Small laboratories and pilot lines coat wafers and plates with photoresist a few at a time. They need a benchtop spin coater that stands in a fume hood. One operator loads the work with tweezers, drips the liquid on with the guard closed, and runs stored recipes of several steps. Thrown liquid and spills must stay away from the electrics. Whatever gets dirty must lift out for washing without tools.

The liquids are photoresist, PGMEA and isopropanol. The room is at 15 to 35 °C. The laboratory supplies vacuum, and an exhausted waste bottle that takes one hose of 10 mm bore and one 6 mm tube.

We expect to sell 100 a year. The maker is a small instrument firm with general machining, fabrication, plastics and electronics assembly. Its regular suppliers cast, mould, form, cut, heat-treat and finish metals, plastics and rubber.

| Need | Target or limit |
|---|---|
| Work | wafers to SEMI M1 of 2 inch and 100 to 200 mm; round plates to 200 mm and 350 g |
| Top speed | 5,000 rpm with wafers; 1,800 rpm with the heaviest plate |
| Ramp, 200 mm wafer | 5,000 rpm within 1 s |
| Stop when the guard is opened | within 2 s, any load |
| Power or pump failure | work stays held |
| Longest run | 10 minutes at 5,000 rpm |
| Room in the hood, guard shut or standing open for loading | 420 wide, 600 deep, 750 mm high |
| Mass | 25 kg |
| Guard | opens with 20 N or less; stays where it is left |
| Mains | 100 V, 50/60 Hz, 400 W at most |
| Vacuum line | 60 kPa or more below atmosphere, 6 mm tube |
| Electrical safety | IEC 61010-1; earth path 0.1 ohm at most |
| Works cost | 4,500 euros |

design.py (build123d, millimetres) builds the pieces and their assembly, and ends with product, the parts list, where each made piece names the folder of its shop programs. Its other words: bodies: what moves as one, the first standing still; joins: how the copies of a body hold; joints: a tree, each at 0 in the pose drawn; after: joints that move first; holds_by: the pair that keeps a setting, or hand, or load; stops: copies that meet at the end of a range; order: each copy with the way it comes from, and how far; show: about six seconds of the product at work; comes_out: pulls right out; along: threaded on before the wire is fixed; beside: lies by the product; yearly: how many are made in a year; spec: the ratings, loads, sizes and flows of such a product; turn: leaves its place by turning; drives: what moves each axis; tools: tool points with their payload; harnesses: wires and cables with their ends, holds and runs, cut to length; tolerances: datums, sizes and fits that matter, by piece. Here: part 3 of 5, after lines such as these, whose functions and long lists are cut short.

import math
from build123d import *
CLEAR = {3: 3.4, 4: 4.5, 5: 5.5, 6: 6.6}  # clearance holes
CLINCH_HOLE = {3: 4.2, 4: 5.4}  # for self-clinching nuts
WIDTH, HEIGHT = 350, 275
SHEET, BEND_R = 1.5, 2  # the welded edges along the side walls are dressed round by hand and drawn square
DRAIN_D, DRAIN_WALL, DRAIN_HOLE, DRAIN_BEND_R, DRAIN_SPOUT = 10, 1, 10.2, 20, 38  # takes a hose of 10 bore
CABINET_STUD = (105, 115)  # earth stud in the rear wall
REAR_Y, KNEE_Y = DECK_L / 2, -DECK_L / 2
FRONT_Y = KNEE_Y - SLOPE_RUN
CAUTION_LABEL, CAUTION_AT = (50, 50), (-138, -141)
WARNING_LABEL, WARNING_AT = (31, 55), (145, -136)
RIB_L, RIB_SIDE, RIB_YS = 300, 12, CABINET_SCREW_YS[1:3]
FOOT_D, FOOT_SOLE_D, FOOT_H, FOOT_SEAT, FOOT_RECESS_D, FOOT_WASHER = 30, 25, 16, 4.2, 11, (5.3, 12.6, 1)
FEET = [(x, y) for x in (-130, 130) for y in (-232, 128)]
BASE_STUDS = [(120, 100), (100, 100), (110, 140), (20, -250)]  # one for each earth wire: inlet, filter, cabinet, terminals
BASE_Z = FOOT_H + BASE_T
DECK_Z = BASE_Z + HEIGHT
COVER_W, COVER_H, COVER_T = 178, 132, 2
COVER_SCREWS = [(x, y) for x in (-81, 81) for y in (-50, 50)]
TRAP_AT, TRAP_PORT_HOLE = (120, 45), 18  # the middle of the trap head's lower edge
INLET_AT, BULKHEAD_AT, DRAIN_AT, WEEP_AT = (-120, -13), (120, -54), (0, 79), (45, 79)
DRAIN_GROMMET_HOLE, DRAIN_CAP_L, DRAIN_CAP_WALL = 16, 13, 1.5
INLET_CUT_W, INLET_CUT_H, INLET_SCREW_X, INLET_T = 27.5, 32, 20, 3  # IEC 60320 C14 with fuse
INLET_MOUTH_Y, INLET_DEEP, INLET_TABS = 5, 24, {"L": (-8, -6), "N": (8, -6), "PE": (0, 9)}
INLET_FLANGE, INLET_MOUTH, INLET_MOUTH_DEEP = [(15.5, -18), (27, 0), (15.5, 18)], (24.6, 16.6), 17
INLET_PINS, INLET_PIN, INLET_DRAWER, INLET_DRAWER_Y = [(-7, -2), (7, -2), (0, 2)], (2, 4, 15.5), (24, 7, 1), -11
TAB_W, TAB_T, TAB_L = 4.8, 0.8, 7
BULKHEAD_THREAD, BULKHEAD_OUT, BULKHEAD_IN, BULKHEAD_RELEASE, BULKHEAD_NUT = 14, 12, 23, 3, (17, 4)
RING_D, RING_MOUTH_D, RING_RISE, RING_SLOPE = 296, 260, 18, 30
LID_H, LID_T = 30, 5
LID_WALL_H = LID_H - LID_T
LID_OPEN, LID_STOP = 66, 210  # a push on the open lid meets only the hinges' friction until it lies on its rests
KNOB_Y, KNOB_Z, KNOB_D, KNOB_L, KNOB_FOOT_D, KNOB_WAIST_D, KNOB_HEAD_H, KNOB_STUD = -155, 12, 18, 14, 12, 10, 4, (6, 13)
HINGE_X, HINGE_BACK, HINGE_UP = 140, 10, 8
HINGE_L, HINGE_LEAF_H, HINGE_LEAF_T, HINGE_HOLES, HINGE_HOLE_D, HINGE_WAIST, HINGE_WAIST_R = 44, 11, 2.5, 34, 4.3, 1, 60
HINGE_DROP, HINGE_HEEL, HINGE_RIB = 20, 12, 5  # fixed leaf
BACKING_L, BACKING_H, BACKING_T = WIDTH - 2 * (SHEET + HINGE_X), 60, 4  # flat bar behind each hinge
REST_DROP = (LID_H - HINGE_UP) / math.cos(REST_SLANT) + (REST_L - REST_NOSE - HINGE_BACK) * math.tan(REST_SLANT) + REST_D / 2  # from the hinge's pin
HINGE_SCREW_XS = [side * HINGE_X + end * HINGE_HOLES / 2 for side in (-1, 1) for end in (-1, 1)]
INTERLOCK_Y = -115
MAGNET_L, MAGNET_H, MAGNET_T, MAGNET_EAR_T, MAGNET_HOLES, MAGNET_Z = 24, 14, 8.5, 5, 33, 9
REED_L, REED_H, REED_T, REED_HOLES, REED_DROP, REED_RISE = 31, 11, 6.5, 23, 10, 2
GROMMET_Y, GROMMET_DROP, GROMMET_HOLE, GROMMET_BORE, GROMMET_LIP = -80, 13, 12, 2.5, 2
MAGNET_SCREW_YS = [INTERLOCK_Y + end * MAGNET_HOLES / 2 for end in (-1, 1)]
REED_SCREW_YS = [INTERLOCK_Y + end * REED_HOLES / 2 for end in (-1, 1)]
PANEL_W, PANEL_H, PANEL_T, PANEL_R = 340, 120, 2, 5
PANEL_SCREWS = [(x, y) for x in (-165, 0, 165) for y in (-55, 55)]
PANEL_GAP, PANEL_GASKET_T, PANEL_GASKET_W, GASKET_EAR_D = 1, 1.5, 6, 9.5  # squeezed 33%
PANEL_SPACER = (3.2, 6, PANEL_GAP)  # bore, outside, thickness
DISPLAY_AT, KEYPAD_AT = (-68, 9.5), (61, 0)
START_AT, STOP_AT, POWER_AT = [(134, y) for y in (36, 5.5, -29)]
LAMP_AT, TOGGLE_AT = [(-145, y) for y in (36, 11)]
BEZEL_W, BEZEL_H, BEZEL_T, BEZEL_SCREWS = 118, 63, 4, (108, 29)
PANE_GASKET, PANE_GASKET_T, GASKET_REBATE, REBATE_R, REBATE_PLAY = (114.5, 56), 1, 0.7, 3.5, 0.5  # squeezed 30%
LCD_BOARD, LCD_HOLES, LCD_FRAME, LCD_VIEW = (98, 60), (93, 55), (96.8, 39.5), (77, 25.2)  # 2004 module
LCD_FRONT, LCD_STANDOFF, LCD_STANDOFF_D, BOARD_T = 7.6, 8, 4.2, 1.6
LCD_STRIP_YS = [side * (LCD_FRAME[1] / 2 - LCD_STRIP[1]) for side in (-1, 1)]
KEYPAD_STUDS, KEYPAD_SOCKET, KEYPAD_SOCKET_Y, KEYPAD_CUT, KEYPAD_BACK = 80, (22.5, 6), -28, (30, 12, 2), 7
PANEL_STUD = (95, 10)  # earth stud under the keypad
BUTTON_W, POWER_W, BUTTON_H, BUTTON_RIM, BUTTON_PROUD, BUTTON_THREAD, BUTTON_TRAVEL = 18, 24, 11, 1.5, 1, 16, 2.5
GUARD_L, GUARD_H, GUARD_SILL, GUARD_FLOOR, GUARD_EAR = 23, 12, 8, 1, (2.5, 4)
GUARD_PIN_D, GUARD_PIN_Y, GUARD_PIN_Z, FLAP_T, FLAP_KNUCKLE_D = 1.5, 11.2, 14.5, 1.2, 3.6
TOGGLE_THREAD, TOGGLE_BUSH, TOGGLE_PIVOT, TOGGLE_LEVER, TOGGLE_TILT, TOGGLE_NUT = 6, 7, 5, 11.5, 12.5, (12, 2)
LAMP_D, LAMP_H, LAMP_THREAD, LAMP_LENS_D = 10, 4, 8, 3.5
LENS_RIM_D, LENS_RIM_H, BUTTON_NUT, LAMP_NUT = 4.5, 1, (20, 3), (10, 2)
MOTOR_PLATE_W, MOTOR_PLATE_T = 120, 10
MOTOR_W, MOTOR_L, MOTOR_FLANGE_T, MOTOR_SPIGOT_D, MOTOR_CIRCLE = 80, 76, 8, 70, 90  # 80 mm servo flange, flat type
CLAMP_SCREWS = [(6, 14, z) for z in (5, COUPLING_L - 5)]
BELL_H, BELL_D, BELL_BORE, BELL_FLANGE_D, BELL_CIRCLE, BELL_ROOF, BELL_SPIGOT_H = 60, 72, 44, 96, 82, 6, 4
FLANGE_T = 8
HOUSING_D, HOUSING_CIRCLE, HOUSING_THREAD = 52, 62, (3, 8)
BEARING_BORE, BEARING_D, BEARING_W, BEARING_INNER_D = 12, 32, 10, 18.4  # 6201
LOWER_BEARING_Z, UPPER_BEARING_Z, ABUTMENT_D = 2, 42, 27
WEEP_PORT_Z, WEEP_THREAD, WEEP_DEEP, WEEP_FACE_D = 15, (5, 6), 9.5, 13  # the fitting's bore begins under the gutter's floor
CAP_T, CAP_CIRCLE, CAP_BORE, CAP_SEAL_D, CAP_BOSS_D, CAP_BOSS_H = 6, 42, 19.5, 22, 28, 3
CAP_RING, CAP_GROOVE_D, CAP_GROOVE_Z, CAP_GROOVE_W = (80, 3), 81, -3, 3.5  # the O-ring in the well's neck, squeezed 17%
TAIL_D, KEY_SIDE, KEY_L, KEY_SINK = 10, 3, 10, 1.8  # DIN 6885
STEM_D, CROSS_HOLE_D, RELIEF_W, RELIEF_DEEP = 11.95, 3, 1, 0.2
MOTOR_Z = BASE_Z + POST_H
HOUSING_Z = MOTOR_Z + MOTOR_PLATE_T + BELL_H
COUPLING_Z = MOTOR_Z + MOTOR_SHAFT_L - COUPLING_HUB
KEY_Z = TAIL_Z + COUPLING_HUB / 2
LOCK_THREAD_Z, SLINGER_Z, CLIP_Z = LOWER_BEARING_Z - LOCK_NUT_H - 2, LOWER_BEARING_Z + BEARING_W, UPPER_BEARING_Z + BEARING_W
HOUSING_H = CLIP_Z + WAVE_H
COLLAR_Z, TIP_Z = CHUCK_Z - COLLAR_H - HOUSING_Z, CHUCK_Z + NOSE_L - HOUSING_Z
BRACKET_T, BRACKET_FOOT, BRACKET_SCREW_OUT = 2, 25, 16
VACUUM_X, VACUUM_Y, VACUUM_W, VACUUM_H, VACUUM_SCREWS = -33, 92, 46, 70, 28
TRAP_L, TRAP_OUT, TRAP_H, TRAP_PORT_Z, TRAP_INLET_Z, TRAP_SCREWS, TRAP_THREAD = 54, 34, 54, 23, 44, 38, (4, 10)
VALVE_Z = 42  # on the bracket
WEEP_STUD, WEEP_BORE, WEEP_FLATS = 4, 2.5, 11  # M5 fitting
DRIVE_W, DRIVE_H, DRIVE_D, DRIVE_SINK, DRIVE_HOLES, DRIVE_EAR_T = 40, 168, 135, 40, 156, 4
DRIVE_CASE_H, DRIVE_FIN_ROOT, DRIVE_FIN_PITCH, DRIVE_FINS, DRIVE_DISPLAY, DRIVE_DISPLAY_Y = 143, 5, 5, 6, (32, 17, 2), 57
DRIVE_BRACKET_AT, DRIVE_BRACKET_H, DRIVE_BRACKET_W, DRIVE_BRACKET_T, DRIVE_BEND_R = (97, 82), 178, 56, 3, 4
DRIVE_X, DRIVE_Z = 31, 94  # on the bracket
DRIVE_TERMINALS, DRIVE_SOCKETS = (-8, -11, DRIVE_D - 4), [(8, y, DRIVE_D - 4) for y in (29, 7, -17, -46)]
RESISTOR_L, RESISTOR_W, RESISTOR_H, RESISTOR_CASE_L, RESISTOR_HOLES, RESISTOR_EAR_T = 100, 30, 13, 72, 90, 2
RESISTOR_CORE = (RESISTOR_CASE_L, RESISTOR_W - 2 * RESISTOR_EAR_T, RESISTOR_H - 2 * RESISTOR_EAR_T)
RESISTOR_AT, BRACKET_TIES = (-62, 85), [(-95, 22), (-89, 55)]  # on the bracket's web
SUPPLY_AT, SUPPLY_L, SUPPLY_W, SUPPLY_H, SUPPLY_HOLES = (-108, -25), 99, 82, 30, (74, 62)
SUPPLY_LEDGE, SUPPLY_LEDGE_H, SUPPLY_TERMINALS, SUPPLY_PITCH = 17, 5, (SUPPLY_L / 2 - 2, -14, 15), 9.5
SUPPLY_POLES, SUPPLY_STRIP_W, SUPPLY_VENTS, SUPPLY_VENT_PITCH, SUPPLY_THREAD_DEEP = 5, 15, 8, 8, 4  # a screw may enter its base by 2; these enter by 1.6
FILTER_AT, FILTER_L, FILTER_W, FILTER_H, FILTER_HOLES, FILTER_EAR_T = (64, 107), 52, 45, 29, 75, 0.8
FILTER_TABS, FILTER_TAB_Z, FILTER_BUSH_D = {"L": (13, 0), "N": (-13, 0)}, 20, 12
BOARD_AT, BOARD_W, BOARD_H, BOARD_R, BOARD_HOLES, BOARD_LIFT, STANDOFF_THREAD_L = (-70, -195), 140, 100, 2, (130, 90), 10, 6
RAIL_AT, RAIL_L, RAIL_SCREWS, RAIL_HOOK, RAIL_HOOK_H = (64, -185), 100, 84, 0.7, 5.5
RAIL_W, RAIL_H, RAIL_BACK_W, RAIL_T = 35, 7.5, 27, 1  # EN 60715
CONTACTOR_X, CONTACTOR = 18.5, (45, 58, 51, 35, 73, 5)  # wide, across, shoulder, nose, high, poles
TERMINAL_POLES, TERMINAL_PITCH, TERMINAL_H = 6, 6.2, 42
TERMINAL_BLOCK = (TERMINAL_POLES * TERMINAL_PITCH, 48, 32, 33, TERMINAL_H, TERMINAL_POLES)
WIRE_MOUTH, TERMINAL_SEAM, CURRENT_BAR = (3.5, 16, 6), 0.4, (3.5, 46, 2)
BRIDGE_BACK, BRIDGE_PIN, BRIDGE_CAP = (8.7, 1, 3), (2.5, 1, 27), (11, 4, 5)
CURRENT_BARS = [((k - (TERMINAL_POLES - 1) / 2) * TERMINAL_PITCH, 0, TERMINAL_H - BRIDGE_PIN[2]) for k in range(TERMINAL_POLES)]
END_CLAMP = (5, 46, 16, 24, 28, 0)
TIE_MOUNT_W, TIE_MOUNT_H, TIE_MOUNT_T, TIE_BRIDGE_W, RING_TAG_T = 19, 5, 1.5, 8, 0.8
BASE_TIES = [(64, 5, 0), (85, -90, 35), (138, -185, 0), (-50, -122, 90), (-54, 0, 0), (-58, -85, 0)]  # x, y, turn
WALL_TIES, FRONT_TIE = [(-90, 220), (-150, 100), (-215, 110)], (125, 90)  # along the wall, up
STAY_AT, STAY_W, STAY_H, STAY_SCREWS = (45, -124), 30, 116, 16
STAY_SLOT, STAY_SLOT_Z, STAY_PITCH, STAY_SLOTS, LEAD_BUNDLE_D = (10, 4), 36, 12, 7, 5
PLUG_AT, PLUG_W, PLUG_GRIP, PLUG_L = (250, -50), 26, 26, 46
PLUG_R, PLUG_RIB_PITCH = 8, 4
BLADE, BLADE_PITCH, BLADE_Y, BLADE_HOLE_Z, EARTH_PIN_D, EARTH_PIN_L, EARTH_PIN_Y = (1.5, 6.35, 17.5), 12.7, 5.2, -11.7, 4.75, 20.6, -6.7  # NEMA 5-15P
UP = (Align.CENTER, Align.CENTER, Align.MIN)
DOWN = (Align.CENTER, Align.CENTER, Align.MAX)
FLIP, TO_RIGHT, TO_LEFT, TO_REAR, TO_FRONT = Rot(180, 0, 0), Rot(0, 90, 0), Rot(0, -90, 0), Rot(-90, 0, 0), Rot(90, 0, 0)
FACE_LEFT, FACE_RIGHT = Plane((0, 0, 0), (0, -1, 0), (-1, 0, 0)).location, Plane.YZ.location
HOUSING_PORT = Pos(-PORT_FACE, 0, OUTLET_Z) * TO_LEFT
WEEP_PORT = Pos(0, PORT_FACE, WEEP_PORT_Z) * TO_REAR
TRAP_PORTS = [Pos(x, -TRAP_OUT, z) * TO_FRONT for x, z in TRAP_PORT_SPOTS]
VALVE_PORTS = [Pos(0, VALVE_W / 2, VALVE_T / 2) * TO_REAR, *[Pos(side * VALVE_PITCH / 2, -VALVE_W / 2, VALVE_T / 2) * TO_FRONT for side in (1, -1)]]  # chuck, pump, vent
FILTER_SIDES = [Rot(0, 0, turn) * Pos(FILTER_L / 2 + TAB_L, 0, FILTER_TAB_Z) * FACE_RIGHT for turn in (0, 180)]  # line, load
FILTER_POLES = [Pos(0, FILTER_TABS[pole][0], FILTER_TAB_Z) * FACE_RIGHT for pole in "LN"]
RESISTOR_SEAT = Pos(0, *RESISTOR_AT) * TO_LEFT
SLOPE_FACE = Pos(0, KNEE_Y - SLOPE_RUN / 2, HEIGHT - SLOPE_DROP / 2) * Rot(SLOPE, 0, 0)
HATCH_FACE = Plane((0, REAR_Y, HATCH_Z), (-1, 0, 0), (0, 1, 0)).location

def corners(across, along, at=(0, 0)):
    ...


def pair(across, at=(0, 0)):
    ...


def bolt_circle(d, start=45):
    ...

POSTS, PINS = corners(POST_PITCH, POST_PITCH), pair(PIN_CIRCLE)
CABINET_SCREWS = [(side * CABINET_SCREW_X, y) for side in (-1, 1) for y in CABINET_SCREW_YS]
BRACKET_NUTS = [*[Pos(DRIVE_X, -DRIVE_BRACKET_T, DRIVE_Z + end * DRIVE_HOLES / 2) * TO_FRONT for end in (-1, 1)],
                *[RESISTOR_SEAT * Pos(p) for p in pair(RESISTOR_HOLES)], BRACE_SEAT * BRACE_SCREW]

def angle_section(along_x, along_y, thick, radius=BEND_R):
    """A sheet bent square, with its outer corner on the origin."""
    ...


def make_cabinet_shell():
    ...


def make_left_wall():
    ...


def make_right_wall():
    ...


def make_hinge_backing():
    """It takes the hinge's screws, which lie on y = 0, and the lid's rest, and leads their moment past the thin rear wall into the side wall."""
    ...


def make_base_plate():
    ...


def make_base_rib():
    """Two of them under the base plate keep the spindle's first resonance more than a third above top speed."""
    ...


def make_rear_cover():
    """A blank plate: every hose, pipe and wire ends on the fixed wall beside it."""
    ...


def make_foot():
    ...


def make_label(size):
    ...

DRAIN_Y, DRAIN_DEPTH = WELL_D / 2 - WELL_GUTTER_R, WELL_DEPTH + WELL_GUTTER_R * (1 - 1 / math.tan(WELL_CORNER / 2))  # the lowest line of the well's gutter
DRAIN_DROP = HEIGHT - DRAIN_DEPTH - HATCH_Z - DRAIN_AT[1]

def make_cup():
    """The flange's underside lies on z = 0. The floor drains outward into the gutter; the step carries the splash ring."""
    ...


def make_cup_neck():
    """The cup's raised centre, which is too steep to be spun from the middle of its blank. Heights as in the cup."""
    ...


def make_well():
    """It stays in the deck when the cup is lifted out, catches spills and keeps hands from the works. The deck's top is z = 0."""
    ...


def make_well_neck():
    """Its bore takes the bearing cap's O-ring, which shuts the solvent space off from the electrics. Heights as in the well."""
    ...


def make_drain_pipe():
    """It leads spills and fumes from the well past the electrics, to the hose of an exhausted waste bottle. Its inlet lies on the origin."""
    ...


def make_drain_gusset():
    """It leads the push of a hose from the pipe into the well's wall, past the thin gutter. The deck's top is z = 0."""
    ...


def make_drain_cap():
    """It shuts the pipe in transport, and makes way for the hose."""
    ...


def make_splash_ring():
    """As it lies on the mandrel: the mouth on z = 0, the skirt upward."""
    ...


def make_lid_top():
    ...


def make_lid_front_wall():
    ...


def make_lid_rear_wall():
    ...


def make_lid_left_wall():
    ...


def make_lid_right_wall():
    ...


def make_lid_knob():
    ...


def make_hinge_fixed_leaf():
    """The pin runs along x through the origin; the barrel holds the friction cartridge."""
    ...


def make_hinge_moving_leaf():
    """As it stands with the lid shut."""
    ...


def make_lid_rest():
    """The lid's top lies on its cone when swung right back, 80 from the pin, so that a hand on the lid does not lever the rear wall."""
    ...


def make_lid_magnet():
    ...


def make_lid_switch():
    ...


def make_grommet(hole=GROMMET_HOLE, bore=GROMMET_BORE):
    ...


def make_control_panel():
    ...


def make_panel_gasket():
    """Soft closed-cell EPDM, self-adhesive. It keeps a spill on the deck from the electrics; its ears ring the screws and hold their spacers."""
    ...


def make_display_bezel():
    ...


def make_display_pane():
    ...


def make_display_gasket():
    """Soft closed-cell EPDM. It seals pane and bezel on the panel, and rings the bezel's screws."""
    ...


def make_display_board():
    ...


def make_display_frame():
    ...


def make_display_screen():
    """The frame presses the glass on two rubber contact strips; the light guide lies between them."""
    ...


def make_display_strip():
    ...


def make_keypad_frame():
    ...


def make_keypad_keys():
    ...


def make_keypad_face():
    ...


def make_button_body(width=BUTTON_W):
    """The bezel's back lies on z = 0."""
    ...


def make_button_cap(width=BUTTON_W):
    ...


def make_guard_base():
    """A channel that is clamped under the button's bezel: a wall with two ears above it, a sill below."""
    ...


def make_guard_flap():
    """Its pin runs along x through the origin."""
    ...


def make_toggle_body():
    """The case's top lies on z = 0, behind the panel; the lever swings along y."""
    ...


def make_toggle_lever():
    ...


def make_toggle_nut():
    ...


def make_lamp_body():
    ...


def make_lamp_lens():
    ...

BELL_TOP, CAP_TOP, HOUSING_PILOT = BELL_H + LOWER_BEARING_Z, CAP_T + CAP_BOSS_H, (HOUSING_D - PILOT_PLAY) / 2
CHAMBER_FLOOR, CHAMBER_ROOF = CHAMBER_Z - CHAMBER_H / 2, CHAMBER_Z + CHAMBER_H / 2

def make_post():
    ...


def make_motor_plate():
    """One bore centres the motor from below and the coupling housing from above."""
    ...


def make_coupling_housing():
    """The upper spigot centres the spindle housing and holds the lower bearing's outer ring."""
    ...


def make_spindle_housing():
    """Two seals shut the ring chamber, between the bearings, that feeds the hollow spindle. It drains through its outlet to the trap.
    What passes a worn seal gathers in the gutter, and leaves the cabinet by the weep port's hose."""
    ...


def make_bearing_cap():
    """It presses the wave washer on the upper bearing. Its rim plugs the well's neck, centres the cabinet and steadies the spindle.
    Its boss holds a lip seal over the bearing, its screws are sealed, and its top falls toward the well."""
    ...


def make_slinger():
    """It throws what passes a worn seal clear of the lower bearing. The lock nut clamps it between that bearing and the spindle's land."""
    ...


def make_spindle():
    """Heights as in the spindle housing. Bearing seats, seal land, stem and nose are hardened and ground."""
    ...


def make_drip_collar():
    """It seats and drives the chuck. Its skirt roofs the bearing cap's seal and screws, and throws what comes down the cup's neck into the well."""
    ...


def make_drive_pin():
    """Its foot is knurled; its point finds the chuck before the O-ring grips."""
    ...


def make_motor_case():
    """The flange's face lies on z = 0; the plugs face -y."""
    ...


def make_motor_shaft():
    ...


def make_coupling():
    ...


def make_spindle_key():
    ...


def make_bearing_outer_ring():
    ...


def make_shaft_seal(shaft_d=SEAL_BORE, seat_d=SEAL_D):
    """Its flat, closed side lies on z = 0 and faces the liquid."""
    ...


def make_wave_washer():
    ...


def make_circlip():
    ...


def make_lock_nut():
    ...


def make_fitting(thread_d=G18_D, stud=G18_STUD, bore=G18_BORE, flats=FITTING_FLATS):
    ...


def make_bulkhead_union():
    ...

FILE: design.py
def make_resistor_core():
    """The winding, cemented into the case."""
    with BuildPart() as core:
        with Locations((0, 0, RESISTOR_H / 2)):
            Box(*RESISTOR_CORE)
    return core.part


def make_drive_sink():
    """Its back lies on z = 0; y is up."""
    with BuildPart() as sink:
        Box(DRIVE_W, DRIVE_H, DRIVE_EAR_T, align=UP)
        Box(DRIVE_W, DRIVE_CASE_H, DRIVE_SINK, align=UP)
        with Locations((0, 0, DRIVE_FIN_ROOT)), GridLocations(DRIVE_FIN_PITCH, 0, DRIVE_FINS + 1, 1):
            Box(3, DRIVE_H, DRIVE_SINK - 9, align=UP, mode=Mode.SUBTRACT)
        with GridLocations(0, DRIVE_HOLES, 1, 2):
            Hole(5 / 2)
    return sink.part


def make_drive_case():
    front = DRIVE_D - DRIVE_DISPLAY[2]
    with BuildPart() as case:
        with Locations((0, 0, DRIVE_SINK)):
            Box(DRIVE_W, DRIVE_CASE_H, front - DRIVE_SINK, align=UP)
        fillet(case.edges().filter_by(Axis.Y).group_by(Axis.Z)[-1], 4)
        with Locations((0, 0, (DRIVE_SINK + DRIVE_D) / 2)), GridLocations(DRIVE_FIN_PITCH, DRIVE_CASE_H, DRIVE_FINS, 2):
            Box(2, 4, 48, mode=Mode.SUBTRACT)  # vents
        with Locations((0, DRIVE_DISPLAY_Y, front)):
            Box(*DRIVE_DISPLAY, align=UP)
        with Locations(DRIVE_SOCKETS):
            Box(12, 16, 2, align=UP, mode=Mode.SUBTRACT)  # sockets for bus, signals, safe torque off and encoder
        with Locations(DRIVE_TERMINALS):
            Box(12, 88, 2, align=UP, mode=Mode.SUBTRACT)  # power and motor terminals
    return case.part

def make_power_supply():
    """The ledge at +x carries the five terminals."""
    with BuildPart() as supply:
        Box(SUPPLY_L, SUPPLY_W, SUPPLY_LEDGE_H, align=UP)
        with Locations((-SUPPLY_LEDGE / 2, 0)):
            Box(SUPPLY_L - SUPPLY_LEDGE, SUPPLY_W, SUPPLY_H, align=UP)
            with Locations((0, 0, SUPPLY_H)), GridLocations(SUPPLY_VENT_PITCH, SUPPLY_VENT_PITCH, SUPPLY_VENTS, SUPPLY_VENTS):
                Hole(2.5, 1)
        with Locations(FLIP), Locations(corners(*SUPPLY_HOLES)):
            Hole(3 / 2, SUPPLY_THREAD_DEEP)
    return supply.part


def make_supply_terminals():
    with BuildPart() as strip:
        with Locations((SUPPLY_TERMINALS[0] - SUPPLY_STRIP_W / 2, SUPPLY_TERMINALS[1], SUPPLY_LEDGE_H)):
            Box(SUPPLY_STRIP_W, SUPPLY_POLES * SUPPLY_PITCH, 12, align=UP)
            with GridLocations(0, SUPPLY_PITCH, 1, SUPPLY_POLES + 1):
                Box(SUPPLY_STRIP_W, 1.5, 20, align=UP)
            with GridLocations(0, SUPPLY_PITCH, 1, SUPPLY_POLES):
                Cylinder(3.3, 14.5, align=UP)
    return strip.part


def make_mains_filter():
    with BuildPart() as can:
        with BuildSketch():
            RectangleRounded(FILTER_L, FILTER_W, 3)
        extrude(amount=FILTER_H)
        with BuildSketch():
            SlotOverall(FILTER_HOLES + 12, 16)
        extrude(amount=FILTER_EAR_T)
        with Locations(pair(FILTER_HOLES)):
            Hole(CLEAR[4] / 2)
        add(filter_room(), mode=Mode.SUBTRACT)
        with Locations(FILTER_SIDES[0]):
            Box(TAB_W, TAB_T, TAB_L, align=DOWN)  # earth tab
    return can.part


def filter_room():
    with BuildPart() as room:
        with BuildSketch(Plane.XY.offset(FILTER_EAR_T)):
            RectangleRounded(FILTER_L - 2 * FILTER_EAR_T, FILTER_W - 2 * FILTER_EAR_T, 2)
        extrude(amount=FILTER_H - 2 * FILTER_EAR_T)
        with Locations(FILTER_POLES):
            Cylinder(FILTER_BUSH_D / 2, FILTER_L)
    return room.part


def make_filter_insert():
    """Choke and capacitors, potted; bushes lead both poles through the can."""
    with BuildPart() as insert:
        add(filter_room())
        with Locations(FILTER_POLES):
            Box(TAB_W, TAB_T, FILTER_L, mode=Mode.SUBTRACT)
    return insert.part


def make_filter_conductor():
    with BuildPart() as conductor:
        Box(TAB_W, TAB_T, FILTER_L + 2 * TAB_L)
    return conductor.part


def make_mains_inlet():
    """IEC 60320 C14 with a fuse drawer; the flange's back lies on z = 0."""
    with BuildPart() as inlet:
        with BuildSketch() as flange:
            Polygon(*INLET_FLANGE, *[(-x, -y) for x, y in INLET_FLANGE], align=None)
            fillet(flange.vertices(), 5)
        extrude(amount=INLET_T)
        with BuildSketch():
            RectangleRounded(INLET_CUT_W - 0.4, INLET_CUT_H - 0.4, 2.3)
        extrude(amount=-INLET_DEEP)
        with BuildSketch(Pos(0, INLET_MOUTH_Y, INLET_T)) as mouth:
            Rectangle(*INLET_MOUTH)
            chamfer(mouth.vertices().group_by(Axis.Y)[-1], 5)
        extrude(amount=-INLET_MOUTH_DEEP, mode=Mode.SUBTRACT)
        with Locations((0, INLET_MOUTH_Y, INLET_T - INLET_MOUTH_DEEP)), Locations(INLET_PINS):
            Box(*INLET_PIN, align=UP)
        with Locations([(*p, -INLET_DEEP) for p in INLET_TABS.values()]):
            Box(TAB_T, TAB_W, TAB_L, align=DOWN)
        with Locations((0, 0, INLET_T)):
            with Locations(pair(2 * INLET_SCREW_X)):
                CounterSinkHole(CLEAR[3] / 2, 3.36)
            with Locations((0, INLET_DRAWER_Y)):
                Box(*INLET_DRAWER)
    return inlet.part


def make_mains_plug():
    """Its face lies on z = 0; the cord leaves along z."""
    with BuildPart() as plug:
        with BuildSketch():
            RectangleRounded(PLUG_W, PLUG_W, PLUG_R)
        extrude(amount=PLUG_GRIP / 2)
        with BuildSketch(Plane.XY.offset(PLUG_GRIP / 2)):
            RectangleRounded(PLUG_W, PLUG_W, PLUG_R)
        with BuildSketch(Plane.XY.offset(PLUG_GRIP)):
            RectangleRounded(13, 12, 4.5)
        loft()
        Cylinder(4, PLUG_L, align=UP)
        with Locations([(0, 0, z) for z in range(PLUG_L, PLUG_GRIP, -PLUG_RIB_PITCH)]):
            Cylinder(5, 2.4, align=DOWN)  # ribs of the bend relief
    return plug.part


def make_plug_contacts():
    with BuildPart() as contacts:
        with Locations(pair(BLADE_PITCH, (0, BLADE_Y))):
            Box(*BLADE, align=DOWN)
        with Locations(Pos(0, BLADE_Y, BLADE_HOLE_Z) * TO_RIGHT):
            Hole(1.6)
        with Locations((0, EARTH_PIN_Y)):
            Cylinder(EARTH_PIN_D / 2, EARTH_PIN_L, align=DOWN)
        fillet(contacts.edges().group_by(Axis.Z)[0], 1.9)
    return contacts.part


def make_tie_mount():
    """The bundle runs along y over the bridge."""
    with BuildPart() as mount:
        with BuildSketch():
            RectangleRounded(TIE_MOUNT_W, TIE_MOUNT_W, 2)
        extrude(amount=TIE_MOUNT_T)
        Box(TIE_BRIDGE_W, 9, TIE_MOUNT_H, align=UP)
        with Locations((0, 0, TIE_MOUNT_T)):
            Box(TIE_BRIDGE_W, 4.5, 2, align=UP, mode=Mode.SUBTRACT)
    return mount.part


def make_cable_stay():
    """Ties round its rungs take the cables' weight and the spindle's shaking off the plugs. The foot points to the rear."""
    with BuildPart() as stay:
        extrude(Plane.YZ * angle_section(BRACKET_FOOT, STAY_H, BRACKET_T), STAY_W / 2, both=True)
        fillet(stay.edges().filter_by(Axis.Y).group_by(Axis.Z)[-1], 5)
        with Locations(pair(STAY_SCREWS, (0, BRACKET_SCREW_OUT))):
            Hole(CLEAR[4] / 2)
        with BuildSketch(Plane.XZ), Locations([(0, STAY_SLOT_Z + k * STAY_PITCH) for k in range(STAY_SLOTS)]):
            SlotOverall(*STAY_SLOT)
        extrude(amount=-BRACKET_T, mode=Mode.SUBTRACT)
    return stay.part


def make_din_rail():
    back, brim = RAIL_BACK_W / 2, RAIL_W / 2
    with BuildPart() as rail:
        with BuildSketch(Plane.YZ):
            Polygon((0, 0), (back, 0), (back, RAIL_H - RAIL_T), (brim, RAIL_H - RAIL_T), (brim, RAIL_H), (back - RAIL_T, RAIL_H), (back - RAIL_T, RAIL_T),
                    (0, RAIL_T), align=None)
            mirror(about=Plane.YZ)
        extrude(amount=RAIL_L / 2, both=True)
        with Locations(pair(RAIL_SCREWS)):
            Hole(CLEAR[4] / 2)
    return rail.part


def rail_device(wide, across, shoulder, nose, high, poles):
    """It snaps on a 35 mm rail whose face is z = 0; wires enter at +y and -y."""
    with BuildPart() as device:
        Box(wide, across, shoulder, align=UP)
        Box(wide, nose, high, align=UP)
        Box(wide, across, RAIL_HOOK_H, align=DOWN)
        Box(wide, RAIL_W - 2 * RAIL_HOOK, RAIL_HOOK_H, align=DOWN, mode=Mode.SUBTRACT)
        Box(wide, RAIL_W + 0.1, RAIL_T + 0.05, align=DOWN, mode=Mode.SUBTRACT)
        if poles:
            with Locations((0, 0, shoulder / 2)), GridLocations(wide / poles, across, poles, 2):
                Box(*WIRE_MOUTH, mode=Mode.SUBTRACT)
            with Locations((0, 0, shoulder)), GridLocations(wide / poles, (across + nose) / 2, poles, 2):
                Hole(4.5 / 2, 5)  # to the terminal screws
                Box(0.8, 4, 6, align=DOWN, mode=Mode.SUBTRACT)
    return device.part


def make_contactor():
    return rail_device(*CONTACTOR)


def make_terminal_block():
    """Its terminals are bridged in pairs, so that each clamp takes one wire."""
    with BuildPart() as block:
        add(rail_device(*TERMINAL_BLOCK))
        with Locations((0, 0, TERMINAL_H)), GridLocations(TERMINAL_PITCH, 0, TERMINAL_POLES - 1, 1):
            Box(TERMINAL_SEAM, TERMINAL_BLOCK[1], TERMINAL_H / 2, align=DOWN, mode=Mode.SUBTRACT)
        with Locations(CURRENT_BARS):
            Box(*CURRENT_BAR, align=DOWN, mode=Mode.SUBTRACT)
            Box(*BRIDGE_PIN, align=UP, mode=Mode.SUBTRACT)
    return block.part


def make_terminal_bar():
    with BuildPart() as bar:
        Box(*CURRENT_BAR, align=DOWN)
    return bar.part


def make_terminal_bridge():
    with BuildPart() as bridge:
        Box(*BRIDGE_BACK, align=UP)
        with Locations(pair(TERMINAL_PITCH)):
            Box(*BRIDGE_PIN, align=DOWN)
    return bridge.part


def make_bridge_cap():
    with BuildPart() as cap:
        Box(*BRIDGE_CAP, align=UP)
        Box(*BRIDGE_BACK, align=UP, mode=Mode.SUBTRACT)
    return cap.part


def make_rail_end_clamp():
    return rail_device(*END_CLAMP)


def make_control_board():
    with BuildPart() as board:
        with BuildSketch():
            RectangleRounded(BOARD_W, BOARD_H, BOARD_R)
        extrude(amount=BOARD_T)
        with Locations(corners(*BOARD_HOLES)):
            Hole(3.2 / 2)
    return board.part


def make_board_standoff():
    with BuildPart() as standoff:
        with BuildSketch():
            RegularPolygon(5.5 / 2, 6, major_radius=False)
        extrude(amount=BOARD_LIFT)
        Cylinder(3 / 2, STANDOFF_THREAD_L, align=DOWN)
        with Locations((0, 0, BOARD_LIFT)):
            Hole(3 / 2, STANDOFF_THREAD_L)
    return standoff.part


# ---------------------------------------------------------------- standard parts

CAP_HEAD = {3: (5.5, 2.5), 4: (7, 3), 5: (8.5, 4), 6: (10, 5)}  # ISO 4762: head, key
PAN_HEAD = {2.5: (5, 2.1), 3: (5.6, 2.4), 4: (8, 3.1), 5: (9.5, 3.7)}  # ISO 7045: head, height
NUT = {3: (5.5, 2.4), 4: (7, 3.2), 6: (10, 5.2)}  # ISO 4032: flats, height
WASHER = {3: (3.2, 7, 0.5), 4: (4.3, 9, 0.8), 6: (6.4, 12, 1.6)}  # ISO 7089: bore, outside, thickness
NYLON_NUT = {3: (5.2, 4), 4: (6.6, 5)}  # ISO 10511: collar, height
CLINCH_NUT = {3: (6.3, 1.5), 4: (7.9, 2)}  # body, height
LOCK_WASHER = {3: (3.1, 5.6, 1), 4: (4.1, 7, 1.2)}  # DIN 7980, pressed flat: bore, outside, thickness
WIDE_WASHER = (4.3, 12, 1.6)  # DIN 7349
BONDED_SEAL = (3.1, 7.5, 1)  # for M3, with its lip pressed flat
TOOTHED_WASHER = {3: (3.2, 6, 0.4), 4: (4.3, 8, 0.5)}  # DIN 6797 A, pressed flat


def make_cap_screw(d, length):
    head, key = CAP_HEAD[d]
    with BuildPart() as screw:
        Cylinder(head / 2, d, align=UP)
        Cylinder(d / 2, length, align=DOWN)
        chamfer([*screw.edges().group_by(Axis.Z)[0], *screw.edges().group_by(Axis.Z)[-1]], d / 10)
        with BuildSketch(Plane.XY.offset(d)):
            RegularPolygon(key / 2, 6, major_radius=False)
        extrude(amount=-0.55 * d, mode=Mode.SUBTRACT)
    return screw.part


def make_pan_screw(d, length):
    head, high = PAN_HEAD[d]
    with BuildPart() as screw:
        Cylinder(head / 2, high, align=UP)
        fillet(screw.edges().group_by(Axis.Z)[-1], 0.55 * high)
        Cylinder(d / 2, length, align=DOWN)
        chamfer(screw.edges().group_by(Axis.Z)[0], d / 10)
        with Locations((0, 0, high)):
            Box(0.55 * head, d / 5, high, mode=Mode.SUBTRACT)
            Box(d / 5, 0.55 * head, high, mode=Mode.SUBTRACT)
    return screw.part


def make_button_screw(d, length):
    with BuildPart() as screw:
        Cylinder(0.95 * d, 0.55 * d, align=UP)
        fillet(screw.edges().group_by(Axis.Z)[-1], 0.48 * d)
        Cylinder(d / 2, length, align=DOWN)
        with BuildSketch(Plane.XY.offset(0.2 * d)):
            RegularPolygon(d / 3, 6, major_radius=False)
        extrude(amount=d, mode=Mode.SUBTRACT)
    return screw.part


def make_countersunk_screw(d, length):
    with BuildPart() as screw:
        Cone(d / 2, 1.12 * d, 0.62 * d, align=DOWN)
        Cylinder(d / 2, length, align=DOWN)
        with BuildSketch():
            RegularPolygon(d / 3, 6, major_radius=False)
        extrude(amount=-0.44 * d, mode=Mode.SUBTRACT)
    return screw.part


def make_nut(d, flats, high):
    with BuildPart() as nut:
        Cylinder(0.58 * flats, high, align=UP)
        chamfer(nut.edges().filter_by(GeomType.CIRCLE), 0.06 * flats)
        with BuildSketch():
            RegularPolygon(flats / 2, 6, major_radius=False)
            Circle(d / 2, mode=Mode.SUBTRACT)
        extrude(amount=high, mode=Mode.INTERSECT)
    return nut.part


def make_nylon_nut(d):
    collar, high = NYLON_NUT[d]
    with BuildPart() as nut:
        add(make_nut(d, *NUT[d]))
        Cylinder(collar / 2, high, align=UP)  # holds the nylon insert
        Hole(d / 2)
    return nut.part


def make_clinch_nut(d):
    body, high = CLINCH_NUT[d]
    with BuildPart() as nut:
        Cylinder(body / 2, high, align=UP)
        Cylinder(CLINCH_HOLE[d] / 2, 0.9, align=DOWN)
        Hole(d / 2)
    return nut.part


def make_ring(bore, d, high):
    with BuildPart() as ring:
        Cylinder(d / 2, high, align=UP)
        Hole(bore / 2)
    return ring.part


def make_lock_washer(d):
    with BuildPart() as washer:
        add(make_ring(*LOCK_WASHER[d]))
        Box(d / 10, d, d, align=(Align.CENTER, Align.MIN, Align.MIN), mode=Mode.SUBTRACT)
    return washer.part


def make_toothed_washer(d):
    _, outside, thick = TOOTHED_WASHER[d]
    with BuildPart() as washer:
        add(make_ring(*TOOTHED_WASHER[d]))
        with PolarLocations(outside / 2, 8):
            Box(0.5 * d, 0.3 * d, thick, align=UP, mode=Mode.SUBTRACT)
    return washer.part


def make_set_screw(d, length):
    with BuildPart() as screw:
        Cylinder(d / 2, length, align=DOWN)
        chamfer(screw.edges().group_by(Axis.Z)[0], d / 9)
        with BuildSketch():
            RegularPolygon(d / 4, 6, major_radius=False)
        extrude(amount=-0.39 * length, mode=Mode.SUBTRACT)
    return screw.part


def make_pin(d, length):
    with BuildPart() as pin:
        Cylinder(d / 2, length, align=UP)
        chamfer(pin.edges().group_by(Axis.Z)[-1], d / 10)
    return pin.part


def make_o_ring(bore, cord):
    with BuildPart() as ring:
        Torus((bore + cord) / 2, cord / 2)
    return ring.part


# ---------------------------------------------------------------- places

on_base = Pos(0, 0, BASE_Z)
under_base = Pos(0, 0, FOOT_H)
on_deck = Pos(0, 0, DECK_Z)
on_drain = on_deck * Pos(0, DRAIN_Y, -DRAIN_DEPTH)
on_slope = on_base * SLOPE_FACE
under_panel = on_slope * Pos(0, 0, PANEL_GAP)
on_panel = under_panel * Pos(0, 0, PANEL_T)
on_display = on_panel * Pos(*DISPLAY_AT, -LCD_STANDOFF)
on_hatch = on_base * HATCH_FACE
in_hatch = on_hatch * Pos(0, 0, -SHEET)
on_hinge = Pos(0, REAR_Y + HINGE_BACK, DECK_Z + HINGE_UP)
on_leaf = on_hinge * Rot(-LID_OPEN, 0, 0)
on_hinge_screws = [leaf * Pos(x, HINGE_LEAF_T - HINGE_BACK) * TO_REAR for leaf in (on_hinge * Pos(0, 0, -HINGE_DROP), on_leaf) for x in HINGE_SCREW_XS]
on_rests = [on_hinge * Pos(side * HINGE_X, -HINGE_BACK, -REST_DROP) * TO_REAR for side in (-1, 1)]
on_lid = on_leaf * Pos(0, -REAR_Y - HINGE_BACK, -HINGE_UP)
on_motor = Pos(0, 0, MOTOR_Z)
on_plate = on_motor * Pos(0, 0, MOTOR_PLATE_T)
on_housing = Pos(0, 0, HOUSING_Z)
on_cap = on_housing * Pos(0, 0, HOUSING_H)
on_collar = on_housing * Pos(0, 0, COLLAR_Z)
on_vacuum = on_base * Pos(VACUUM_X, VACUUM_Y)
on_trap = Pos((on_hatch * Pos(*TRAP_AT, TRAP_OUT)).position)
on_valve = on_vacuum * Plane((0, 0, VALVE_Z), (0, 0, 1), (0, 1, 0)).location
on_drive_bracket = on_base * Pos(DRIVE_BRACKET_AT)
on_drive = on_drive_bracket * Pos(DRIVE_X, -DRIVE_BRACKET_T, DRIVE_Z) * TO_FRONT
on_resistor = on_drive_bracket * RESISTOR_SEAT
on_bracket_screws = [on_drive_bracket * place for place in BRACKET_NUTS]
on_supply = on_base * Pos(SUPPLY_AT) * Rot(0, 0, -90)
on_rail = on_base * Pos(*RAIL_AT, RAIL_H)
on_contactor, on_block = on_rail * Pos(CONTACTOR_X, 0), on_rail * Pos(CONTACTOR_X - (CONTACTOR[0] + TERMINAL_BLOCK[0]) / 2, 0)
on_filter = on_base * Pos(FILTER_AT) * Rot(0, 0, 90)
on_board = on_base * Pos(*BOARD_AT, BOARD_LIFT)
on_cabinet_stud = on_base * Pos(CABINET_STUD[0], REAR_Y - SHEET, CABINET_STUD[1]) * TO_FRONT
on_earths = [*[on_base * Pos(p) for p in BASE_STUDS], on_cabinet_stud, under_panel * Pos(PANEL_STUD) * FLIP]
on_reed = on_deck * Pos(-WIDTH / 2, INTERLOCK_Y, -REED_DROP) * FACE_LEFT
on_reed_screws = [on_deck * Pos(-WIDTH / 2 - REED_T, y, -REED_DROP) * TO_LEFT for y in REED_SCREW_YS]
on_magnet_screws = [on_lid * Pos(-WIDTH / 2 - MAGNET_EAR_T, y, MAGNET_Z) * TO_LEFT for y in MAGNET_SCREW_YS]
on_grommet = on_deck * Pos(-WIDTH / 2, GROMMET_Y, -GROMMET_DROP) * TO_LEFT
on_plug = Pos(*PLUG_AT, PLUG_W / 2) * Rot(90, 180, 0)
on_toggle = under_panel * Pos(*TOGGLE_AT, TOGGLE_PIVOT) * Rot(TOGGLE_TILT, 0, 0)
on_flap = on_panel * Pos(POWER_AT) * Pos(0, GUARD_PIN_Y, GUARD_PIN_Z)
on_buttons = {"Start": on_panel * Pos(START_AT), "Stop": on_panel * Pos(STOP_AT), "Power": on_panel * Pos(*POWER_AT, GUARD_FLOOR)}
on_fittings = [on_housing * HOUSING_PORT, *[on_trap * port for port in TRAP_PORTS[:2]], *[on_valve * port for port in VALVE_PORTS[:2]]]
on_ties = [*[on_base * Pos(x, y) * Rot(0, 0, turn) for x, y, turn in BASE_TIES], *[on_base * Pos(SHEET - WIDTH / 2, y, z) * FACE_RIGHT for y, z in WALL_TIES],
           on_base * Pos(FRONT_TIE[0], FRONT_Y + SHEET, FRONT_TIE[1]) * TO_REAR, *[on_drive_bracket * Pos(0, *p) * TO_LEFT for p in BRACKET_TIES]]
on_stay = on_base * Pos(STAY_AT)

if __name__ == "__main__":
    foot, foot_washer, post, fitting = make_foot(), make_ring(*FOOT_WASHER), make_post(), make_fitting()
    fixed_leaf, moving_leaf, button_body, button_cap = make_hinge_fixed_leaf(), make_hinge_moving_leaf(), make_button_body(), make_button_cap()
    inner_ring, outer_ring, shaft_seal = make_ring(BEARING_BORE, BEARING_INNER_D, BEARING_W), make_bearing_outer_ring(), make_shaft_seal()
    tie_mount, standoff, display_standoff = make_tie_mount(), make_board_standoff(), make_ring(2.5, LCD_STANDOFF_D, LCD_STANDOFF)
    stud, drive_pin, button_nut = make_pin(4, 16), make_drive_pin(), make_ring(BUTTON_THREAD, *BUTTON_NUT)
    display_strip, filter_conductor, lid_rest = make_display_strip(), make_filter_conductor(), make_lid_rest()
    union, union_nut, panel_spacer, bonded_seal = make_bulkhead_union(), make_nut(BULKHEAD_THREAD, *BULKHEAD_NUT), make_ring(*PANEL_SPACER), make_ring(*BONDED_SEAL)
    terminal_bar, bridge, bridge_cap = make_terminal_bar(), make_terminal_bridge(), make_bridge_cap()
    bezel_screw, inlet_screw, end_clamp, backing = make_button_screw(3, 10), make_countersunk_screw(3, 10), make_rail_end_clamp(), make_hinge_backing()
    cap_screw = {size: make_cap_screw(*size) for size in [(3, 12), (3, 14), (3, 25), (4, 8), (4, 10), (4, 16), (5, 16), (6, 16), (6, 20), (6, 25)]}
    pan_screw = {size: make_pan_screw(*size) for size in [(2.5, 6), (3, 6), (3, 8), (4, 6), (4, 8), (4, 10), (5, 10)]}
    rib, wide_washer, hinge_screw = make_base_rib(), make_ring(*WIDE_WASHER), make_button_screw(4, 10)
    nut = {d: make_nut(d, *size) for d, size in NUT.items()}
    washer = {d: make_ring(*size) for d, size in WASHER.items()}
    clinch_nut, nylon_nut, lock_washer, toothed_washer = [{d: make(d) for d in (3, 4)} for make in (make_clinch_nut, make_nylon_nut, make_lock_washer, make_toothed_washer)]

    assembly = Compound(children=[
        under_base * make_base_plate(),  # Base plate-1
        *[under_base * Pos(0, y) * rib for y in RIB_YS],  # Base rib
        *[Pos(p) * foot for p in FEET],  # Foot
        *[Pos(*p, FOOT_H - FOOT_SEAT) * foot_washer for p in FEET],  # Foot washer
        *[Pos(*p, FOOT_H - FOOT_SEAT) * FLIP * pan_screw[5, 10] for p in FEET],  # Foot screw
        on_base * make_cabinet_shell(),  # Cabinet shell-1
        on_base * Pos(-WIDTH / 2, 0) * make_left_wall(),  # Left wall-1
        on_base * Pos(WIDTH / 2, 0) * make_right_wall(),  # Right wall-1
        on_deck * make_well(),  # Well-1
        on_deck * make_well_neck(),  # Well neck-1
        on_drain * make_drain_pipe(),  # Drain pipe-1
        on_deck * make_drain_gusset(),  # Drain gusset-1
        *[on_base * Pos(*p, SHEET) * clinch_nut[4] for p in CABINET_SCREWS],  # Wall clinch nut
        *[on_hatch * Pos(*p, -SHEET) * FLIP * clinch_nut[4] for p in COVER_SCREWS],  # Shell clinch nut
        *[on_slope * Pos(*p, -SHEET) * FLIP * clinch_nut[3] for p in PANEL_SCREWS],  # Panel clinch nut
        *[on_reed * Pos(*p, -SHEET) * FLIP * clinch_nut[3] for p in pair(REED_HOLES)],  # Interlock clinch nut
        *[on_hinge * Pos(side * HINGE_X, -HINGE_BACK - SHEET, -HINGE_DROP) * TO_FRONT * backing for side in (-1, 1)],  # Hinge backing
        *[place * lid_rest for place in on_rests],  # Lid rest
        *[place * Pos(0, 0, -SHEET - BACKING_T) * FLIP * cap_screw[6, 25] for place in on_rests],  # Rest screw
        *[under_base * Pos(p) * FLIP * wide_washer for p in CABINET_SCREWS],  # Cabinet washer
        *[under_base * Pos(*p, -WIDE_WASHER[2]) * FLIP * pan_screw[4, 10] for p in CABINET_SCREWS],  # Cabinet screw
        *[under_base * Pos(p) * stud for p in BASE_STUDS],  # Earth stud
        on_cabinet_stud * Pos(0, 0, -SHEET) * stud,  # Earth stud-5
        on_panel * Pos(PANEL_STUD) * FLIP * stud,  # Earth stud-6
        *[place * toothed_washer[4] for place in on_earths],  # Earth toothed washer
        *[place * Pos(0, 0, TOOTHED_WASHER[4][2] + RING_TAG_T) * nut[4] for place in on_earths],  # Earth nut
        on_deck * Pos(CAUTION_AT) * make_label(CAUTION_LABEL),  # Caution label-1
        on_deck * Pos(WARNING_AT) * make_label(WARNING_LABEL),  # Warning label-1

        on_hatch * make_rear_cover(),  # Rear cover-1
        *[on_hatch * Pos(*p, COVER_T) * pan_screw[4, 8] for p in COVER_SCREWS],  # Cover screw
        on_hatch * Pos(INLET_AT) * make_mains_inlet(),  # Mains inlet-1
        *[on_hatch * Pos(*p, INLET_T) * inlet_screw for p in pair(2 * INLET_SCREW_X, INLET_AT)],  # Inlet screw
        *[in_hatch * Pos(p) * FLIP * nylon_nut[3] for p in pair(2 * INLET_SCREW_X, INLET_AT)],  # Inlet nut
        on_hatch * Pos(BULKHEAD_AT) * union,  # Vacuum inlet-1
        in_hatch * Pos(BULKHEAD_AT) * FLIP * union_nut,  # Vacuum inlet nut-1
        on_hatch * Pos(WEEP_AT) * union,  # Weep outlet-1
        in_hatch * Pos(WEEP_AT) * FLIP * union_nut,  # Weep outlet nut-1
        on_hatch * Pos(DRAIN_AT) * make_grommet(DRAIN_GROMMET_HOLE, DRAIN_D),  # Drain grommet-1
        on_drain * Pos(0, DRAIN_BEND_R + DRAIN_SPOUT - DRAIN_CAP_L, -DRAIN_DROP) * TO_REAR * make_drain_cap(),  # Drain cap-1

        on_deck * make_cup(),  # Cup-1
        on_deck * make_cup_neck(),  # Cup neck-1
        on_deck * Pos(0, 0, RING_RISE) * FLIP * make_splash_ring(),  # Splash ring-1

        on_lid * Pos(0, 0, LID_WALL_H) * make_lid_top(),  # Lid top-1
        on_lid * Pos(0, KNEE_Y + LID_T) * TO_FRONT * make_lid_front_wall(),  # Lid front wall-1
        on_lid * Pos(0, REAR_Y) * TO_FRONT * make_lid_rear_wall(),  # Lid rear wall-1
        on_lid * Pos(-WIDTH / 2, 0) * FACE_RIGHT * make_lid_left_wall(),  # Lid left wall-1
        on_lid * Pos(WIDTH / 2 - LID_T, 0) * FACE_RIGHT * make_lid_right_wall(),  # Lid right wall-1

        on_lid * Pos(WIDTH / 2, KNOB_Y, KNOB_Z) * TO_RIGHT * make_lid_knob(),  # Lid knob-1
        on_lid * Pos(WIDTH / 2 - LID_T, KNOB_Y, KNOB_Z) * TO_LEFT * washer[6],  # Knob washer-1
        on_lid * Pos(WIDTH / 2 - LID_T - WASHER[6][2], KNOB_Y, KNOB_Z) * TO_LEFT * nut[6],  # Knob nut-1
        *[on_hinge * Pos(p) * fixed_leaf for p in pair(2 * HINGE_X)],  # Hinge fixed leaf
        *[on_leaf * Pos(p) * moving_leaf for p in pair(2 * HINGE_X)],  # Hinge moving leaf
        *[place * lock_washer[4] for place in on_hinge_screws],  # Hinge lock washer
        *[place * Pos(0, 0, LOCK_WASHER[4][2]) * hinge_screw for place in on_hinge_screws[:4]],  # Hinge cabinet screw
        *[place * Pos(0, 0, LOCK_WASHER[4][2]) * cap_screw[4, 10] for place in on_hinge_screws[4:]],  # Hinge lid screw
        on_lid * Pos(-WIDTH / 2, INTERLOCK_Y, MAGNET_Z) * FACE_LEFT * make_lid_magnet(),  # Interlock magnet-1
        *[place * washer[3] for place in on_magnet_screws],  # Magnet washer
        *[place * Pos(0, 0, WASHER[3][2]) * lock_washer[3] for place in on_magnet_screws],  # Magnet lock washer
        *[place * Pos(0, 0, WASHER[3][2] + LOCK_WASHER[3][2]) * cap_screw[3, 12] for place in on_magnet_screws],  # Magnet screw
        on_reed * make_lid_switch(),  # Interlock switch-1
        *[place * washer[3] for place in on_reed_screws],  # Interlock washer
        *[place * Pos(0, 0, WASHER[3][2]) * lock_washer[3] for place in on_reed_screws],  # Interlock lock washer
        *[place * Pos(0, 0, WASHER[3][2] + LOCK_WASHER[3][2]) * cap_screw[3, 12] for place in on_reed_screws],  # Interlock screw
        on_grommet * make_grommet(),  # Grommet-1

        on_slope * make_panel_gasket(),  # Panel gasket-1
        *[on_slope * Pos(p) * panel_spacer for p in PANEL_SCREWS],  # Panel spacer
        under_panel * make_control_panel(),  # Control panel-1
        *[on_panel * Pos(p) * pan_screw[3, 8] for p in PANEL_SCREWS],  # Panel screw
        on_panel * Pos(DISPLAY_AT) * make_display_bezel(),  # Display bezel-1
        on_panel * Pos(*DISPLAY_AT, GASKET_REBATE) * make_display_pane(),  # Display pane-1
        on_panel * Pos(DISPLAY_AT) * make_display_gasket(),  # Display gasket-1
        *[on_panel * Pos(*p, BEZEL_T) * bezel_screw for p in corners(*BEZEL_SCREWS, DISPLAY_AT)],  # Bezel screw
        *[under_panel * Pos(p) * FLIP * nut[3] for p in corners(*BEZEL_SCREWS, DISPLAY_AT)],  # Bezel nut
        on_display * make_display_board(),  # Display board-1
        on_display * make_display_frame(),  # Display frame-1
        on_display * make_display_screen(),  # Display screen-1
        *[on_display * Pos(0, y) * display_strip for y in LCD_STRIP_YS],  # Display contact strip
        *[on_panel * Pos(p) * FLIP * display_standoff for p in corners(*LCD_HOLES, DISPLAY_AT)],  # Display standoff
        *[on_display * Pos(*p, -BOARD_T) * FLIP * pan_screw[2.5, 6] for p in corners(*LCD_HOLES)],  # Display screw
        on_panel * Pos(KEYPAD_AT) * make_keypad_frame(),  # Keypad frame-1
        on_panel * Pos(KEYPAD_AT) * make_keypad_keys(),  # Keypad keys-1
        on_panel * Pos(KEYPAD_AT) * make_keypad_face(),  # Keypad face-1
        *[under_panel * Pos(p) * FLIP * nut[3] for p in corners(KEYPAD_STUDS, KEYPAD_STUDS, KEYPAD_AT)],  # Keypad nut
        on_buttons["Start"] * button_body,  # Start switch-1
        on_buttons["Start"] * button_cap,  # Start button-1
        on_buttons["Stop"] * button_body,  # Stop switch-1
        on_buttons["Stop"] * button_cap,  # Stop button-1
        on_buttons["Power"] * make_button_body(POWER_W),  # Power switch-1
        on_buttons["Power"] * make_button_cap(POWER_W),  # Power button-1
        *[under_panel * Pos(p) * FLIP * button_nut for p in (START_AT, STOP_AT, POWER_AT)],  # Button nut
        on_panel * Pos(POWER_AT) * make_guard_base(),  # Guard base-1
        on_flap * make_guard_flap(),  # Guard flap-1
        under_panel * Pos(TOGGLE_AT) * make_toggle_body(),  # Vacuum toggle switch-1
        on_toggle * make_toggle_lever(),  # Vacuum toggle lever-1
        on_panel * Pos(TOGGLE_AT) * make_toggle_nut(),  # Toggle nut-1
        on_panel * Pos(LAMP_AT) * make_lamp_body(),  # Vacuum lamp-1
        on_panel * Pos(LAMP_AT) * make_lamp_lens(),  # Vacuum lamp lens-1
        under_panel * Pos(LAMP_AT) * FLIP * make_nut(LAMP_THREAD, *LAMP_NUT),  # Lamp nut-1

        *[on_base * Pos(p) * post for p in POSTS],  # Post
        *[under_base * Pos(p) * FLIP * cap_screw[6, 16] for p in POSTS],  # Post screw
        on_motor * make_motor_plate(),  # Motor plate-1
        *[on_plate * Pos(p) * cap_screw[6, 20] for p in POSTS[:-1]],  # Plate screw
        on_plate * Pos(*POSTS[-1], DRIVE_BRACKET_T) * cap_screw[6, 25],  # Brace plate screw-1
        on_motor * make_motor_case(),  # Servo motor case-1
        on_motor * make_motor_shaft(),  # Servo motor shaft-1
        *[on_motor * Pos(*p, -MOTOR_FLANGE_T) * FLIP * cap_screw[5, 16] for p in bolt_circle(MOTOR_CIRCLE)],  # Motor screw
        Pos(0, 0, COUPLING_Z) * make_coupling(),  # Coupling-1
        *[Pos(0, 0, COUPLING_Z) * Pos(p) * TO_RIGHT * cap_screw[4, 16] for p in CLAMP_SCREWS],  # Clamp screw
        on_plate * make_coupling_housing(),  # Coupling housing-1
        *[on_plate * Pos(*p, FLANGE_T) * cap_screw[5, 16] for p in bolt_circle(BELL_CIRCLE, 0)],  # Flange screw
        on_housing * make_spindle_housing(),  # Spindle housing-1
        *[on_housing * Pos(*p, FLANGE_T) * cap_screw[4, 16] for p in bolt_circle(HOUSING_CIRCLE)],  # Housing screw
        on_housing * make_spindle(),  # Spindle-1
        on_housing * Pos(0, KEY_SINK - TAIL_D / 2, KEY_Z) * TO_FRONT * make_spindle_key(),  # Spindle key-1
        *[on_housing * Pos(0, 0, z) * inner_ring for z in (LOWER_BEARING_Z, UPPER_BEARING_Z)],  # Bearing inner ring
        *[on_housing * Pos(0, 0, z) * outer_ring for z in (LOWER_BEARING_Z, UPPER_BEARING_Z)],  # Bearing outer ring
        on_housing * Pos(0, 0, LOWER_BEARING_Z) * FLIP * make_lock_nut(),  # Lock nut-1
        on_housing * Pos(0, 0, CHAMBER_FLOOR) * FLIP * shaft_seal,  # Shaft seal-1
        on_housing * Pos(0, 0, CHAMBER_ROOF) * shaft_seal,  # Shaft seal-2
        on_housing * Pos(0, 0, SLINGER_Z) * make_slinger(),  # Slinger-1
        on_housing * WEEP_PORT * make_fitting(WEEP_THREAD[0], WEEP_STUD, WEEP_BORE, WEEP_FLATS),  # Weep fitting-1
        on_housing * Pos(0, 0, CLIP_Z) * make_circlip(),  # Spindle circlip-1
        on_housing * Pos(0, 0, CLIP_Z) * make_wave_washer(),  # Bearing wave washer-1
        on_cap * make_bearing_cap(),  # Bearing cap-1
        on_cap * Pos(0, 0, CAP_TOP) * FLIP * make_shaft_seal(STEM_D, CAP_SEAL_D),  # Cap seal-1
        on_cap * Pos(0, 0, CAP_GROOVE_Z + CAP_GROOVE_W / 2) * make_o_ring(*CAP_RING),  # Well O-ring-1
        *[on_cap * Pos(*p, CAP_T) * bonded_seal for p in bolt_circle(CAP_CIRCLE)],  # Cap sealing washer
        *[on_cap * Pos(*p, CAP_T + BONDED_SEAL[2]) * cap_screw[3, 14] for p in bolt_circle(CAP_CIRCLE)],  # Cap screw
        on_collar * make_drip_collar(),  # Drip collar-1
